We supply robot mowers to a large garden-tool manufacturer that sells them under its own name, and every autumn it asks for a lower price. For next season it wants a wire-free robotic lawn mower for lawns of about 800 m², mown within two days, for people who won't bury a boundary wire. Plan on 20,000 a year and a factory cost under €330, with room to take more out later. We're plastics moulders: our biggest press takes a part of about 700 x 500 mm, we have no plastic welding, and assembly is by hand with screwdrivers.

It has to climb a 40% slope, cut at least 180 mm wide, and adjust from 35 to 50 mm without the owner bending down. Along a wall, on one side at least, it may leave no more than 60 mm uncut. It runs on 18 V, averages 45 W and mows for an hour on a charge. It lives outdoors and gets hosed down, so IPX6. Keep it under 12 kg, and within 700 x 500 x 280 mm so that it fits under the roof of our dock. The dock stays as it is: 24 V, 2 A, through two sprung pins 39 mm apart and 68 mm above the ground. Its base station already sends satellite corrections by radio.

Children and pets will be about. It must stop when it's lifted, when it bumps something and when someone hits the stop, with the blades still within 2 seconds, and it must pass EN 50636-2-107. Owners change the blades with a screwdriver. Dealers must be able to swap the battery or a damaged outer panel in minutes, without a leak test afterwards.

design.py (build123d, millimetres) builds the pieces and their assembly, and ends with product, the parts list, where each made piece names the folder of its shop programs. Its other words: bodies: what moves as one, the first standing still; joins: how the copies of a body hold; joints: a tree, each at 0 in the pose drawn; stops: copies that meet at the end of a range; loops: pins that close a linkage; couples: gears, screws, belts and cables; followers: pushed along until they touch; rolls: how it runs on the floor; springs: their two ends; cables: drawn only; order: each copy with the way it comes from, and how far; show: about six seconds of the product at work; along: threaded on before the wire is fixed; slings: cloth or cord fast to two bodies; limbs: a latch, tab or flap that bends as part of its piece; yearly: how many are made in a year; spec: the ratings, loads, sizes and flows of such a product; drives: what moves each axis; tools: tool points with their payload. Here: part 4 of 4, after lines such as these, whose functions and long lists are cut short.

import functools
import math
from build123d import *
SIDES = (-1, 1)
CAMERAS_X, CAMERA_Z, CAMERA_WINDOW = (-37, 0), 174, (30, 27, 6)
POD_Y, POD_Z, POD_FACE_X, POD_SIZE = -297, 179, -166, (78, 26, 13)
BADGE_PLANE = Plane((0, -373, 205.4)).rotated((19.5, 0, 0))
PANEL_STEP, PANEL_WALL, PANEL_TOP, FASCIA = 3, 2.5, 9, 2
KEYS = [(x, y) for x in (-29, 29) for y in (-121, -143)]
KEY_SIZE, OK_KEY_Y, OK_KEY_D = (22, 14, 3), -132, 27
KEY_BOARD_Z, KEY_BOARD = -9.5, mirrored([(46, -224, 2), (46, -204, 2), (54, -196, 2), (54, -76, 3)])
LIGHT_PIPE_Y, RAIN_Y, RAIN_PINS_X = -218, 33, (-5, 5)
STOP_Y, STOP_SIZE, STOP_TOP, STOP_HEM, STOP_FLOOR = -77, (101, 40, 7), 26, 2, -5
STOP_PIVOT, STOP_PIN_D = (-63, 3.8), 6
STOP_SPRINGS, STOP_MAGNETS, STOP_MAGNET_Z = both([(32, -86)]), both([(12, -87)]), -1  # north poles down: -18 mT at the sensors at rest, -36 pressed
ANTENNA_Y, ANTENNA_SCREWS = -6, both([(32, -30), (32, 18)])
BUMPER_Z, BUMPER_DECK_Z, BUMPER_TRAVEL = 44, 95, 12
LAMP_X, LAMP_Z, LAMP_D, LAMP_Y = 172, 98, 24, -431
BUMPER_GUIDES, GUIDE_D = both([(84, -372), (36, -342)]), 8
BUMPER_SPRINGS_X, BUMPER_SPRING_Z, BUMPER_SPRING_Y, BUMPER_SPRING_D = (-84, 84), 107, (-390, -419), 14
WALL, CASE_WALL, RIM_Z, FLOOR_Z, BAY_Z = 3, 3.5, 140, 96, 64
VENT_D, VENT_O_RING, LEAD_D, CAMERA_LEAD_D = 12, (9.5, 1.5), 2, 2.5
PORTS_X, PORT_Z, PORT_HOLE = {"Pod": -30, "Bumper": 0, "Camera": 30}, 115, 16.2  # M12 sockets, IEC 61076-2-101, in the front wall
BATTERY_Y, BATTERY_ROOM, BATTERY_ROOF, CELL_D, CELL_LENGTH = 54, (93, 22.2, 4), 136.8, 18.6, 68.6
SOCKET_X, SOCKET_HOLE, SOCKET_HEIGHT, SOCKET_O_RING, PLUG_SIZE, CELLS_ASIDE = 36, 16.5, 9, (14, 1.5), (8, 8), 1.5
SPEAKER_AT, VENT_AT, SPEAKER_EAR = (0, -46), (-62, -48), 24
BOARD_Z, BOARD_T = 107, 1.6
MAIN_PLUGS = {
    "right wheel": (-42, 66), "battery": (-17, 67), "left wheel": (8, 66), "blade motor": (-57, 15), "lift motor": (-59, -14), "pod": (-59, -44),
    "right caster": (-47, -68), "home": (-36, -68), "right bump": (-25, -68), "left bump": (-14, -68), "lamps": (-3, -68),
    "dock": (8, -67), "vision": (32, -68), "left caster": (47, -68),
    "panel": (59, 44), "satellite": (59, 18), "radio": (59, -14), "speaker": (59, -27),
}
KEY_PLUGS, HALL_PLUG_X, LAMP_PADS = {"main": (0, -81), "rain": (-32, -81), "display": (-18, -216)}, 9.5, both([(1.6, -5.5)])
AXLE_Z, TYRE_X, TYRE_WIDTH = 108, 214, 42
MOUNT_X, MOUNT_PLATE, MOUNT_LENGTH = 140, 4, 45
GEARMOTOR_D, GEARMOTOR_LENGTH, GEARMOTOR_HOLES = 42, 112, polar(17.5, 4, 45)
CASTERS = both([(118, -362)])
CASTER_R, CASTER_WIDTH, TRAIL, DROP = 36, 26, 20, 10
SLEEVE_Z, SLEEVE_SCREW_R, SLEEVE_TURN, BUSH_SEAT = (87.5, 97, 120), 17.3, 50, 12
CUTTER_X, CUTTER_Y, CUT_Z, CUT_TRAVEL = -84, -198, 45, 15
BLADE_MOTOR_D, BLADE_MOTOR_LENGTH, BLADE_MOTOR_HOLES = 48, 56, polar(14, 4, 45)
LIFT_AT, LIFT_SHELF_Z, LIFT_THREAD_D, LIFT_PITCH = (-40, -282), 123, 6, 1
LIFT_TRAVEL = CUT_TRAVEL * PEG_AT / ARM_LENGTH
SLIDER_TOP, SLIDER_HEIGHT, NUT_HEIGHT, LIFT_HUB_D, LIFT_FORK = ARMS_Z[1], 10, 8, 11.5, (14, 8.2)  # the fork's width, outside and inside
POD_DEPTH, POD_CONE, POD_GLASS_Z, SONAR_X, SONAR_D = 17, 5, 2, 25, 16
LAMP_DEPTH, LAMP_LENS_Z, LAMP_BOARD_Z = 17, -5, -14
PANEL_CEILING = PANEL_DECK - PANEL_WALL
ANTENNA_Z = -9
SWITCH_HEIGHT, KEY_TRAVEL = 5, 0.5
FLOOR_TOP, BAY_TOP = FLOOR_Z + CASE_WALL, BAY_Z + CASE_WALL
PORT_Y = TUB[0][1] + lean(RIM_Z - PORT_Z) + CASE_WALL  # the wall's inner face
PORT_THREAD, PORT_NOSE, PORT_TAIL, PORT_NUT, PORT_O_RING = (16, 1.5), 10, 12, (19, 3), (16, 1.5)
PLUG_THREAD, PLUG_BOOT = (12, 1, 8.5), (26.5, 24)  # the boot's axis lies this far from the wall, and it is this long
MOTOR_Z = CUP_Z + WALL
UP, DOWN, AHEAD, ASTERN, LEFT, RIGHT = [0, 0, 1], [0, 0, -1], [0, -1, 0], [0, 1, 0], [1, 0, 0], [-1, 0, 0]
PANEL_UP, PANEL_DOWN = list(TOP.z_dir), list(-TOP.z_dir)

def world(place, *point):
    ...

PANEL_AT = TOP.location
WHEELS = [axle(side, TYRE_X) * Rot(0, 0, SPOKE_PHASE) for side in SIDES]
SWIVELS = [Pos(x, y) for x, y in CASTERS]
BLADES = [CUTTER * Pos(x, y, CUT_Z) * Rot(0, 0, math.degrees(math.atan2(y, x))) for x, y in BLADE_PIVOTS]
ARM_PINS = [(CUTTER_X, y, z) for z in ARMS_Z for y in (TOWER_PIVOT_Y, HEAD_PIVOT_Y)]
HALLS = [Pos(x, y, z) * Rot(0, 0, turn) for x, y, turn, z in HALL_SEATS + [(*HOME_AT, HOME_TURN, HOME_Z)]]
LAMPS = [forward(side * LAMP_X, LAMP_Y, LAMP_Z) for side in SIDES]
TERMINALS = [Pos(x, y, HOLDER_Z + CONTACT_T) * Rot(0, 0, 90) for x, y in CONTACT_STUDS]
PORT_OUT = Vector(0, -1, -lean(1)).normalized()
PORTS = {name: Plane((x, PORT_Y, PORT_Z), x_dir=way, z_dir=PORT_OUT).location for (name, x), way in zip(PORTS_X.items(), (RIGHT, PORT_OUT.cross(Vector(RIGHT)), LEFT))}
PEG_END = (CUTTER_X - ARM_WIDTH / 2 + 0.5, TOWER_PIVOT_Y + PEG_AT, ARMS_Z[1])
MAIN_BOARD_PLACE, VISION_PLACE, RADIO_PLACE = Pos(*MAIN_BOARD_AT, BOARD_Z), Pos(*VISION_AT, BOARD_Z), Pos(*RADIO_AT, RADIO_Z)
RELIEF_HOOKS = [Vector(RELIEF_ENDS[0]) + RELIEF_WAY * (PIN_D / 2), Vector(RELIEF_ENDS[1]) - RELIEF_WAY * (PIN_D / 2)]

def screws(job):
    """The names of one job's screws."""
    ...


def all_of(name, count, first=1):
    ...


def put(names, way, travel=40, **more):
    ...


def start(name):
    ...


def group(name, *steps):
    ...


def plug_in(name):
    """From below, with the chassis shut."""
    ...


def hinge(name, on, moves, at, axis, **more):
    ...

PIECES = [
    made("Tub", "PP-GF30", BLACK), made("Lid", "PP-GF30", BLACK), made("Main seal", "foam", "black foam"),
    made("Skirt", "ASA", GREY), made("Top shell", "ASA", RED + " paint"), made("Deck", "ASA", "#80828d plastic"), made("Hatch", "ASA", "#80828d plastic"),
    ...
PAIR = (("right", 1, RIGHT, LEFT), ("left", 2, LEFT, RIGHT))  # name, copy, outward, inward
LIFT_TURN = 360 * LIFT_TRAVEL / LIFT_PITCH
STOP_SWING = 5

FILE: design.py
BODIES = {
    "chassis": ["Tub-1"],
    **{f"{side} wheel": [f"{name}-{n}" for name in ("Gearmotor shaft", "Wheel hub", "Wheel", "Tyre", "Wheel cap", "Wheel washer", "Wheel screw", "Bearing inner ring")] for side, n, *_ in PAIR},
    **{f"{side} caster": [f"{name}-{n}" for name in ("Caster stem", "Stem magnet", "Thrust washer", "Stem clip", "Caster fork", "Stem nut")] + [f"Pin-{4 + n}", f"Pin clip-{4 + n}"] for side, n, *_ in PAIR},
    **{f"{side} caster wheel": [f"Caster wheel-{n}"] for side, n, *_ in PAIR},
    "lift screw": ["Lift screw-1"],
    "lift nut": ["Lift nut-1"],
    "slider": ["Slider-1", "Magnet-3"],
    "upper arm": ["Arm-2", "Peg-1"],
    "lower arm": ["Arm-1"],
    "head": ["Cup-1", "Blade motor-1", "Face O-ring-2", "Guard-1", "Skid-1", "Bellows-1", "Bellows tie-1", "Pin-2", "Pin-4", "Pin clip-2", "Pin clip-4", *screws("blade motor"), *screws("guard"), *screws("skid")],
    "disc": ["Blade motor shaft-1", "Blade hub-1", "Set screw-1", "End washer-1", "Disc-1", *all_of("Blade insert", 3), *all_of("Blade washer", 3), *all_of("Blade screw", 3), *screws("disc"), *screws("hub")],
    **{f"blade {n}": [f"Blade-{n}"] for n in (1, 2, 3)},
    "stop cap": ["Stop cap-1", "Magnet-1", "Magnet-2"],
    "bumper": ["Bumper-1", "Contact holder-1", *all_of("Bumper magnet", 2), *screws("lamps"), *screws("holder"), *screws("contacts"), *screws("terminals"),
               *(copy for name in ("Lamp housing", "Lamp lens", "Lamp board", "Lamp potting", "Contact", "Ring terminal", "Terminal sleeve", "Terminal washer", "Terminal nut") for copy in all_of(name, 2))],
}

JOINS = [
    ["Badge-1", "Top shell-1", "glue"], ["Hatch-1", "Deck-1", "snap"], ["Fascia-1", "Panel housing-1", "glue"], ["Display window-1", "Panel housing-1", "glue"],
    ["Display-1", "Panel housing-1", "glue"], ["Light pipe-1", "Panel housing-1", "glue"], ["Vent-1", "Tub-1", "snap"],
    ["Window glass-3", "Pod-1", "glue"], ["Edge sensor-1", "Pod-1", "glue"], ["Peg-1", "Arm-2", "glue"], ["Magnet-3", "Slider-1", "glue"], ["Bellows tie-1", "Bellows-1", "clamp"], ["Bellows-1", "Cup-1", "clamp"],
    ["Battery socket-1", "Tub-1", "snap"],
    *([f"Battery pad-{n}", "Battery-1", "glue"] for n in (1, 2)),
    *([f"Blade insert-{n}", "Disc-1", "press"] for n in (1, 2, 3)),  # knurled, and melted in with a hot tip
    *(join for n in (1, 2) for join in (
        [f"Window glass-{n}", "Camera housing-1", "glue"], [f"Sonar-{n}", "Pod-1", "glue"], [f"Rain pin-{n}", "Panel housing-1", "glue"],
        [f"Lamp lens-{n}", f"Lamp housing-{n}", "glue"], [f"Lamp board-{n}", f"Lamp housing-{n}", "glue"], [f"Lamp potting-{n}", f"Lamp housing-{n}", "glue"],
        [f"Magnet-{n}", "Stop cap-1", "glue"], [f"Bumper magnet-{n}", "Bumper-1", "glue"], [f"Stem magnet-{n}", f"Caster stem-{n}", "glue"],
        [f"Tyre-{n}", f"Wheel-{n}", "overmould"], [f"Wheel cap-{n}", f"Wheel-{n}", "snap"], [f"Shaft seal-{n}", f"Motor mount-{n}", "press"],
        [f"Bearing outer ring-{n}", f"Motor mount-{n}", "press"], [f"Bearing inner ring-{n}", f"Gearmotor shaft-{n}", "glue"])),  # a slip fit, with a weak retaining compound against creep
    *([f"Caster bush-{k + 1}", f"Caster sleeve-{k // 2 + 1}", "press"] for k in range(4)),
]

JOINTS = [
    *(hinge(f"{side} wheel", "chassis", f"{side} wheel", world(WHEELS[n - 1], 0, 0, 0), LEFT) for side, n, *_ in PAIR),
    *({"name": f"{side} caster", "type": "turn-slide", "on": "chassis", "moves": f"{side} caster", "at": [*CASTERS[n - 1], SLEEVE_Z[1]], "axis": UP, "range": [-DROP, 0], "lifted": True} for side, n, *_ in PAIR),
    *(hinge(f"{side} caster wheel", f"{side} caster", f"{side} caster wheel", world(SWIVELS[n - 1], 0, TRAIL, CASTER_R), LEFT) for side, n, *_ in PAIR),
    hinge("lift screw", "chassis", "lift screw", (*LIFT_AT, LIFT_SHELF_Z), DOWN, range=[-LIFT_TURN, LIFT_TURN]),
    {"name": "lift", "type": "slide", "on": "chassis", "moves": "lift nut", "at": [*LIFT_AT, SLIDER_TOP], "axis": UP, "range": [-LIFT_TRAVEL, LIFT_TRAVEL]},
    {"name": "float", "type": "slide", "on": "lift nut", "moves": "slider", "at": [*LIFT_AT, SLIDER_TOP], "axis": UP, "range": [0, 2 * LIFT_TRAVEL], "after": {"lift screw": -LIFT_TURN}},  # from any setting up to the 60 cut
    hinge("upper arm", "chassis", "upper arm", ARM_PINS[2], LEFT),
    hinge("lower arm", "chassis", "lower arm", ARM_PINS[0], LEFT),
    hinge("head", "upper arm", "head", ARM_PINS[3], LEFT),
    hinge("spindle", "head", "disc", (CUTTER_X, CUTTER_Y, MOTOR_Z), UP),
    *(hinge(f"blade {k + 1}", "disc", f"blade {k + 1}", world(place, 0, 0, 0), UP) for k, place in enumerate(BLADES)),
    hinge("stop", "chassis", "stop cap", world(PANEL_AT, 0, *STOP_PIVOT), LEFT, range=[0, STOP_SWING]),
    {"name": "bump", "type": "slide", "on": "chassis", "moves": "bumper", "at": [0, BUMPER_GUIDES[0][1], BUMPER_DECK_Z], "axis": ASTERN, "range": [0, BUMPER_TRAVEL]},  # a knock on one corner swings it by up to two degrees about the far guide
]

ORDER = [
    start("Tub-1"), put("Face O-ring-1", UP, 90), put("Speaker-1", UP, 90), put(screws("speaker"), UP, 90),
    group("vent", start("Vent-1"), put("Vent O-ring-1", UP)), put("@vent", DOWN),
    group("battery socket", start("Battery socket-1"), put("Socket O-ring-1", UP)), put("@battery socket", DOWN, 90),
    *(step for n, name in enumerate(PORTS, 1) for step in (
        group(f"{name} socket", start(f"{name} socket-1"), put(f"Port O-ring-{n}", list(PORT_OUT))),
        {"put": [f"@{name} socket"], "path": [list(PORT_OUT * -(PORT_NOSE + 2)), [0, 0, 50]]})),
    put(all_of("Socket nut", 3), list(PORT_OUT)),
    *(step for side, n, out, inward in PAIR for step in (
        group(f"{side} drive", start(f"Motor mount-{n}"),
              put([f"Bearing outer ring-{n}", f"Bearing inner ring-{n}"], inward), put([f"Gearmotor-{n}", f"Gearmotor shaft-{n}"], inward, 80),
              put(all_of("Bonded seal", 4, 4 * n - 3), out, 60), put(screws(f"{side} motor"), out, 60), put(f"Shaft seal-{n}", out), put(f"Mount O-ring-{n}", inward, 125)),
        put(f"@{side} drive", out, 150), put(screws(f"{side} mount"), out, 80),
        group(f"{side} sleeve", start(f"Caster sleeve-{n}"), put(f"Caster bush-{2 * n - 1}", DOWN), put(f"Caster bush-{2 * n}", UP)),
        group(f"{side} stem", start(f"Caster stem-{n}"), put(f"Stem magnet-{n}", UP), put(f"Thrust washer-{n}", UP, 60), put(f"Caster spring-{n}", UP, 60),
              put(f"@{side} sleeve", UP, 60), put(f"Stem clip-{n}", RIGHT)),
        put(f"@{side} stem", DOWN, 80))),
    put(screws("sleeves"), DOWN),
    *(step for n in (1, 2) for step in (put(f"Caster fork-{n}", DOWN), put(f"Stem nut-{n}", DOWN, 60), put(f"Caster wheel-{n}", DOWN, 70), put(f"Pin-{4 + n}", LEFT, 45), put(f"Pin clip-{4 + n}", UP, 12))),
    put("Bellows-1", UP, 70), put("Clamp ring-1", UP, 70), put(screws("ring"), UP, 70),
    group("slider", start("Slider-1"), put("Magnet-3", UP)),
    group("lift", start("Tower-1"), put(["Lift motor-1", "Lift screw-1"], DOWN, 70), put(screws("lift motor"), UP, 60), put("Lift nut-1", UP), put("@slider", UP), put("Hall board-5", UP), put(screws("home"), UP)),
    put("@lift", UP, 70), put(screws("tower"), UP, 90),
    group("head", start("Cup-1"), put("Face O-ring-2", UP, 120), put(["Blade motor-1", "Blade motor shaft-1"], UP, 120), put(screws("blade motor"), DOWN),
          put("Blade hub-1", DOWN), put("End washer-1", DOWN), put(screws("hub"), DOWN), put("Set screw-1", AHEAD)),
    put("@head", UP, 120), {"put": ["Bellows tie-1"], "in_place": "tied"},
    put("Arm-1", UP, 60), put(["Pin-1", "Pin-2"], LEFT, 42), put("Relief spring-1", UP, 50),
    put("Arm-2", UP), put(["Pin-3", "Pin-4"], LEFT, 42), put("Peg-1", RIGHT, 55), put(all_of("Pin clip", 4), UP, 12),
    put([*all_of("Hall board", 4), "Main board-1", "Vision module-1", "Radio-1"], UP, 90), put(screws("boards"), UP, 90), put("Main seal-1", UP),
    group("stop", start("Stop cap-1"), put(all_of("Magnet", 2), PANEL_DOWN)),
    group("panel", start("Panel housing-1"), put([*all_of("Rain pin", 2), "Light pipe-1", *all_of("Stop spring", 2)], PANEL_UP), put("@stop", PANEL_UP), put("Fascia-1", PANEL_UP),
          put("Display window-1", PANEL_UP), put(["Display-1", "Key mat-1", "Satellite receiver-1"], PANEL_DOWN), put("Key frame-1", PANEL_DOWN), put("Key board-1", PANEL_DOWN), put(screws("keys") + screws("antenna"), PANEL_DOWN)),
    group("lid", start("Lid-1"), put("Panel gasket-1", PANEL_UP), put("@panel", PANEL_UP), put(screws("panel"), PANEL_DOWN, 80)),
    put("@lid", UP, 60), put(screws("lid"), UP, 120),
    group("deck", start("Deck-1"), put("Hatch-1", UP)),
    group("cameras", start("Camera housing-1"), put(all_of("Window glass", 2), AHEAD), put(all_of("Camera", 2), ASTERN), put(screws("lenses"), ASTERN)),
    group("pod", start("Pod-1"), put("Window glass-3", LEFT), put([*all_of("Sonar", 2), "Edge sensor-1"], LEFT)),
    group("body", start("Top shell-1"), put("Badge-1", list(BADGE_PLANE.z_dir)), put("@deck", DOWN, 110), put(screws("deck"), DOWN, 110),
          {"put": ["@cameras"], "path": [[0, 8, 0], [0, 0, -70]]}, put(screws("cameras"), DOWN, 70), {"put": ["@pod"], "path": [[0, 0, -0.5], [22, 0, 0], [0, 0, -70]]}, put(screws("pod"), DOWN, 70),
          put("Skirt-1", DOWN, 120), put(screws("shell"), DOWN, 190)),
    put("@body", UP, 210), put(screws("posts") + screws("nose"), DOWN, 190), plug_in("Pod"), plug_in("Camera"),
    *(group(f"lamp {n}", start(f"Lamp housing-{n}"), put(f"Lamp lens-{n}", ASTERN), put(f"Lamp board-{n}", ASTERN), {"put": [f"Lamp potting-{n}"], "in_place": "poured"}) for n in (1, 2)),
    group("contacts", start("Contact holder-1"), put(all_of("Terminal nut", 2), UP), put(all_of("Contact", 2), UP), put(screws("contacts"), UP),
          *(put([f"Ring terminal-{n}", f"Terminal sleeve-{n}"], UP) for n in (1, 2)), put(all_of("Terminal washer", 2), UP), put(screws("terminals"), UP)),
    group("bumper", start("Bumper-1"), put(all_of("Bumper magnet", 2), UP),
          *({"put": [f"@lamp {n}"], "path": [[0, 9, 0], [0, 0, -70]]} for n in (1, 2)), put(screws("lamps"), DOWN, 60),
          {"put": ["@contacts"], "path": [[0, 4, 0], [0, 0, -60]]}, put(screws("holder"), DOWN, 60)),
    {"put": all_of("Bumper spring", 2), "path": [[0, -9, 0], [0, 0, -70]]},
    put("@bumper", DOWN, 90), put(all_of("Guide washer", 4), DOWN, 70), put(screws("guides"), DOWN, 70), plug_in("Bumper"),
    group("battery", start("Battery-1"), put("Battery pad-1", DOWN), put("Battery pad-2", UP)), put("@battery", DOWN, 90),
    group("battery cover", start("Battery cover-1"), put("Battery gasket-1", UP)), put("@battery cover", DOWN), put(screws("battery"), DOWN),
    put("Guard-1", DOWN), put(screws("guard"), DOWN),
    group("disc", start("Disc-1"), put(all_of("Blade insert", 3), DOWN), put(all_of("Blade washer", 3), DOWN), put(all_of("Blade", 3), DOWN), put(all_of("Blade screw", 3), DOWN)),
    put("@disc", DOWN), put(screws("disc"), DOWN), put("Skid-1", DOWN), put(screws("skid"), DOWN),
    *(step for side, n, out, _ in PAIR for step in (
        group(f"{side} wheel", start(f"Wheel-{n}"), put(f"Tyre-{n}", out, 60)),
        put(f"Wheel hub-{n}", out), put(f"@{side} wheel", out, 70), put(f"Wheel washer-{n}", out), put(f"Wheel screw-{n}", out), put(f"Wheel cap-{n}", out))),
]


def cable(d, colour, corners, on="chassis", free=0):
    """A cable round its corners, with bends of 3.5 diameters; its first `free` corners ride on another body."""
    points = [Vector(corner) for corner in corners]
    ways = [(b - a).normalized() for a, b in zip(points, points[1:])]
    through = [(0, points[0], ways[0])]
    for k, (point, u, v) in enumerate(zip(points[1:], ways, ways[1:]), 1):
        run = 3.5 * d * math.tan(math.radians(u.get_angle(v)) / 2)
        through += [(k, point - u * run, u), (k, point + v * run, v)]
    through.append((len(ways), points[-1], ways[-1]))
    return {"d": d, "finish": colour + " rubber", "through": [[on if k < free else "chassis", [round(c, 2) for c in point], [round(c, 3) for c in way]] for k, point, way in through]}


def plugged(name, z, aside=0):
    """Over one of the main board's sockets at height z, and down into it."""
    x, y, top = world(MAIN_BOARD_PLACE, MAIN_PLUGS[name][0] + aside, MAIN_PLUGS[name][1], BOARD_T)
    return [(x, y, z), (x, y, top)]


def on_panel(*points):
    return [world(PANEL_AT, *point) for point in points]


def hall_wires(board, name, z, *between):
    """Supply, signal and ground, side by side."""
    wires = []
    for k, colour in zip((-1, 0, 1), ("red", "yellow", "black")):
        x, y, top = world(HALLS[board], HALL_PLUG_X, k, BOARD_T)
        wires.append(cable(1, colour, [(x, y, top), (x, y, max(z, top + 12) + k), *((a + k, b, c + k) for a, b, c in between), *plugged(name, z + k, 2 * k)]))
    return wires


def boot(name, out, across=0, ahead=0):
    """From a corner that lies out beyond a plug's boot, into the boot."""
    return [world(PORTS[name], PLUG_BOOT[1] + x, across, PLUG_BOOT[0] + ahead) for x in (out, 0)]


def tail(name, out, x=0, z=0):
    """From the back of a socket to a corner that lies out behind it."""
    return [(PORTS_X[name] + x, PORT_Y + PORT_TAIL + y, PORT_Z + z) for y in (0, out)]


def pod_lead(y, back, k):
    """Down beside the dome, forward over the lid's corner and down its front to the plug."""
    lane, z, step = -134.5 - 2.2 * k, RIM_Z + 10, 2.2 * (k - 1)
    corner, end = boot("Pod", 14 + step, 0, step)
    return cable(LEAD_D, "black", [(POD_FACE_X + back, y, POD_Z + step), (lane, y, POD_Z + step), (lane, y - 15, z + step), (lane, -374, z + step), (-116, -388, z + step), (-92, -388, z + step),
                                   (corner[0], -401, z + step), corner, end])


def camera_lead(x, k):
    """Along the lid's front and down to the plug."""
    z, step = RIM_Z + 9 + 3 * k, 2.8 * (k - 0.5)
    corner, end = boot("Camera", 12 + step, 0, step)
    return cable(CAMERA_LEAD_D, "black", [(x, -379 - 4 * k, CAMERA_Z - 10), (x, -379 - 4 * k, z), (x + 20, -388, z), (46, -388, z), (corner[0], -401, z), corner, end])


KEY_UNDER = KEY_BOARD_Z - BOARD_T
# Rails: the pack gives 18 V, 10 A through its protection board and the main board's fuse; the dock gives 24 V, 2 A through the nose contacts to the charger chip, which ends at 20.8 V.
# The motor rail, 18 V, 9.5 A, passes two stop transistors in series, each held on by the latch of one of the stop cap's two Hall channels. The cap, a lost magnet or a broken core clears
# the latches, and only the start key sets them again. While one is clear, or the mower is off, transistors of their own short the windings of wheels and blade, with the pack on their gates.
# 5 V, 2 A and 3.3 V, 0.4 A are made from the dock or the pack, through a diode each; the pack's line has a transistor that the start key turns on and the controller holds on.
# Wheel motors (2.5 A peak each) and blade motor (4.8 A peak): one three-phase bridge each, by an 8-core cable of three 0.75 mm2 phases and five Hall wires, which leaves the motor's tail along its axis.
# The controller reads the shunts of these three through amplifiers, and keeps the sum within the rail's current.
# Lift motor (0.6 A) and its pulse sensor: one bridge chip, 5 cores. Caster, bumper and home Hall boards: five analogue 3.3 V inputs, 3 cores each.
# Tilt sensor: a 3.3 V acceleration chip on the main board. The controller stops wheels and blade when it reads more than a 40% slope.
# Vision module: 5 V and a serial line, 6 cores; it feeds both cameras, 4 cores each, by the camera plug. Satellite receiver and radio: supply and a serial line, 5 cores each.
# Sonars and edge sensor: 5 V, trigger and echo, by the pod plug. Lamps (5 V, 0.2 A each, by one transistor) and dock contacts: by the bumper plug. Speaker: 1 W amplifier.
# Key board: 3.3 V, both stop channels, keys, display bus, rain and light, 14 cores; display and rain pins plug into its underside, the pins by crimped sockets.
CABLES = [
    cable(5, "red", [(SOCKET_X, BATTERY_Y, BATTERY_ROOF + SOCKET_HEIGHT), (SOCKET_X, BATTERY_Y, 165), *plugged("battery", 165)]),
    *(cable(6, "black", [(side * (MOUNT_X - GEARMOTOR_LENGTH), 0, AXLE_Z), (side * 6, 0, AXLE_Z), (side * 6, -45, AXLE_Z), (x, -80, 150), *plugged(f"{name} wheel", 150)])
      for side, name, x in zip(SIDES, ("right", "left"), (-6, 22))),
    cable(6, "black", [(CUTTER_X, CUTTER_Y, MOTOR_Z + BLADE_MOTOR_LENGTH), (CUTTER_X, CUTTER_Y, 152), (-36, -132, 160), *plugged("blade motor", 152)], "head", 2),
    cable(3.5, "black", [(LIFT_AT[0] + 71, LIFT_AT[1] + 5, 111.5), (45, LIFT_AT[1] + 5, 111.5), (45, LIFT_AT[1] + 5, 146), (40, -215, 146), *plugged("lift motor", 146)]),
    *hall_wires(0, "right caster", 156, (-45, -350, 156), (0, -320, 156)), *hall_wires(1, "left caster", 156),
    *hall_wires(2, "right bump", 128, (8, -320, 128)), *hall_wires(3, "left bump", 128, (24, -300, 128)), *hall_wires(4, "home", 160, (2, -275, 180)),
    cable(3.5, "grey", [world(VISION_PLACE, 0, 27, 6), world(VISION_PLACE, 0, 27, 28), *plugged("vision", BOARD_Z + 28)]),
    *(camera_lead(x, k) for k, x in enumerate(CAMERAS_X)),
    *(cable(CAMERA_LEAD_D, "black", [*tail("Camera", 10, 3 * k - 1.5), (50 + 8 * k, -350, 126), *(world(VISION_PLACE, -17 + 16 * k, -27, up) for up in (19, 6))]) for k in range(2)),
    pod_lead(POD_Y + SONAR_X, 12, 0), pod_lead(POD_Y, 10.1 - POD_GLASS_Z, 1), pod_lead(POD_Y - SONAR_X, 12, 2),
    cable(4.5, "grey", [*tail("Pod", 12), (-22, -345, 140), (-3, -305, 140), *plugged("pod", 140)]),
    *(cable(LEAD_D, colour, [world(place, 15, 0, 1.65), world(place, 22.5, 0, 1.65), (side * 18, -423, 66), *boot("Bumper", 25, side * 1.2, 1.2)], "bumper", 3) for side, place, colour in zip(SIDES, TERMINALS, ("red", "black"))),
    *(cable(LEAD_D, "black", [world(place, 0, LAMP_PADS[0][1], LAMP_BOARD_Z), (side * LAMP_X, -407, LAMP_Z + LAMP_PADS[0][1]), (side * 140, -409, 80), (side * 45, -409, 80), *boot("Bumper", 12, side * 1.2, -1.2)], "bumper", 4)
      for side, place in zip(SIDES, LAMPS)),
    *(cable(LEAD_D, colour, [*tail("Bumper", 12, side * 1.2 + 1.2, -1.2), (22 + side * 1.2, -325, 134), *plugged("dock", 134, side * 2)]) for side, colour in zip(SIDES, ("red", "black"))),
    cable(LEAD_D, "black", [*tail("Bumper", 12, -1.2, 1.2), (16, -325, 138), *plugged("lamps", 138)]),
    cable(4.5, "grey", [*on_panel((*KEY_PLUGS["main"], KEY_UNDER - 3), (0, -54, KEY_UNDER - 3)), (20, -48, 172), (52, -70, 132), *plugged("panel", 132)]),
    cable(3, "grey", [*on_panel((16, ANTENNA_Y - 17, ANTENNA_Z - 3.6), (16, -44, ANTENNA_Z - 3.6)), (26, -44, 178), (72, -66, 127), *plugged("satellite", 127)]),
    cable(0.3, "brown", on_panel(*((KEY_PLUGS["display"][0], y, z) for y, z in ((-200, PANEL_CEILING - 5), (-200, -6), (-228, -6), (-228, KEY_UNDER - 1), (KEY_PLUGS["display"][1], KEY_UNDER - 1))))),
    *(cable(1.4, "white", on_panel((x, RAIN_Y, PANEL_TOP - 12.7), (x, RAIN_Y, -18), (x / 5 - 24, -55, -18), (x / 5 + KEY_PLUGS["rain"][0], -68, KEY_UNDER - 2), (x / 5 + KEY_PLUGS["rain"][0], KEY_PLUGS["rain"][1], KEY_UNDER - 2))) for x in RAIN_PINS_X),
    cable(3, "grey", [world(RADIO_PLACE, -8, 0, 5), world(RADIO_PLACE, -8, 0, 59), (116, -150, 136), *plugged("radio", 136)]),
    *(cable(1.4, colour, [(SPEAKER_AT[0] + side, SPEAKER_AT[1], BAY_TOP + 5.5), (SPEAKER_AT[0] + side, SPEAKER_AT[1], 88), (34 + side, -70, 88), (34 + side, -70, 124), (95 + side, -110, 124), *plugged("speaker", 124, side)])
      for side, colour in zip(SIDES, ("red", "black"))),
]

product = {
    "name": "Wire-free robotic lawn mower",
    "yearly": 20000,
    "pieces": {name: entry for piece in PIECES for name, entry in piece.items()},
    "bodies": BODIES,
    "joins": JOINS,
    "joints": JOINTS,
    "loops": [{"between": ["lower arm", "head"], "at": list(ARM_PINS[1]), "axis": LEFT},
              {"between": ["slider", "upper arm"], "type": "slot", "at": [LIFT_AT[0] - 11, *PEG_END[1:]], "axis": LEFT, "along": ASTERN}],
    "couples": [{"follows": "lift", "drive": "lift screw", "ratio": LIFT_PITCH / 360, "between": ["Lift nut-1", "Lift screw-1"]}],
    "followers": [{"joint": "float", "between": ["Slider-1", "Lift nut-1"], "toward": -1}],
    "stops": [
        *(stop for side, n, *_ in PAIR for stop in ({"joint": f"{side} caster.slide", "at": 0, "between": [f"Thrust washer-{n}", f"Caster sleeve-{n}"]},
                                                     {"joint": f"{side} caster.slide", "at": -DROP, "between": [f"Stem clip-{n}", f"Caster bush-{2 * n}"]})),
        {"joint": "float", "at": 0, "between": ["Slider-1", "Lift nut-1"]}, {"joint": "float", "at": 2 * LIFT_TRAVEL, "between": ["Guard-1", "Tub-1"]},
        {"joint": "stop", "at": 0, "between": ["Stop cap-1", "Fascia-1"]}, {"joint": "stop", "at": STOP_SWING, "between": ["Stop cap-1", "Panel housing-1"]},
        {"joint": "bump", "at": 0, "between": ["Bumper-1", "Tub-1"]}, {"joint": "bump", "at": BUMPER_TRAVEL, "between": ["Bumper-1", "Tub-1"]},
    ],
    "limbs": [{"name": name + " key", "of": "Key mat-1", "box": [[x - w / 2 - 0.3, y - h / 2 - 0.3, KEY_BOARD_Z + 1], [x + w / 2 + 0.3, y + h / 2 + 0.3, PANEL_TOP + 1]],
               "at": world(PANEL_AT, x, y + h / 2, PANEL_CEILING), "axis": LEFT, "range": [0, round(math.degrees(2 * KEY_TRAVEL / h), 1)]}
              for name, (x, y), (w, h) in zip(("up", "down", "home", "start", "ok"), [*KEYS, (0, OK_KEY_Y)], [KEY_SIZE[:2]] * 4 + [(OK_KEY_D, OK_KEY_D)])],
    "slings": [["Bellows-1", "chassis", "head"]],
    "springs": [
        *({"copy": f"Caster spring-{n}", "from": [f"{side} caster", [*CASTERS[n - 1], SLEEVE_Z[0]]], "to": ["chassis", [*CASTERS[n - 1], SLEEVE_Z[1] - 1]]} for side, n, *_ in PAIR),
        *({"copy": f"Bumper spring-{k + 1}", "from": ["chassis", [x, BUMPER_SPRING_Y[0], BUMPER_SPRING_Z]], "to": ["bumper", [x, BUMPER_SPRING_Y[1], BUMPER_SPRING_Z]]} for k, x in enumerate(BUMPER_SPRINGS_X)),
        *({"copy": f"Stop spring-{k + 1}", "from": ["chassis", world(PANEL_AT, x, y, STOP_FLOOR)], "to": ["stop cap", world(PANEL_AT, x, y, STOP_TOP - 2.4)]} for k, (x, y) in enumerate(STOP_SPRINGS)),
        {"copy": "Relief spring-1", "from": ["chassis", list(RELIEF_HOOKS[0])], "to": ["head", list(RELIEF_HOOKS[1])]},
    ],
    "rolls": {"along": AHEAD, "wheels": [*([f"{side} wheel", f"Tyre-{n}"] for side, n, *_ in PAIR), *([f"{side} caster wheel", f"Caster wheel-{n}"] for side, n, *_ in PAIR)]},
    "drives": [
        *({"joint": f"{side} wheel", "by": [f"Gearmotor-{n}", f"Gearmotor shaft-{n}"], "rated": 3.5, "peak": 6, "speed": 240} for side, n, *_ in PAIR),
        {"joint": "spindle", "by": ["Blade motor-1", "Blade motor shaft-1"], "rated": 0.17, "peak": 0.25, "speed": 16800},
        {"joint": "lift screw", "by": ["Lift motor-1", "Lift screw-1"], "rated": 0.12, "peak": 0.3, "speed": 900},
    ],
    "tools": [{"on": "Disc-1", "at": [CUTTER_X, CUTTER_Y, CUT_Z], "payload_kg": 0}],
    "cables": CABLES,
    "order": ORDER,
    "show": [
        {"move": {"lift screw": -LIFT_TURN}, "seconds": 1},
        {"light": True, "move": {"roll": 450, "spindle": 2160}, "seconds": 2.2, "steady": True},
        {"move": {"bump": BUMPER_TRAVEL, "spindle": 2340}, "seconds": 0.3},
        {"move": {"bump": 0, "spindle": 2520}, "seconds": 0.3},
        {"move": {"roll": 150, "spindle": 3240, "lift screw": LIFT_TURN}, "seconds": 1.6},
        {"move": {"left caster.turn": 90, "right caster.turn": 90, "stop": STOP_SWING}, "seconds": 0.6},
        {"move": {"left caster.turn": 0, "right caster.turn": 0, "stop": 0, "lift screw": 0}, "seconds": 0.6},
    ],
    "spec": {"size": [445, 620, 250], "grams": 10900, "volts": 18, "watts": 45, "ip": 6, "run_hours": 1},  # IPX6: proof against jets, with no rating for dust
}
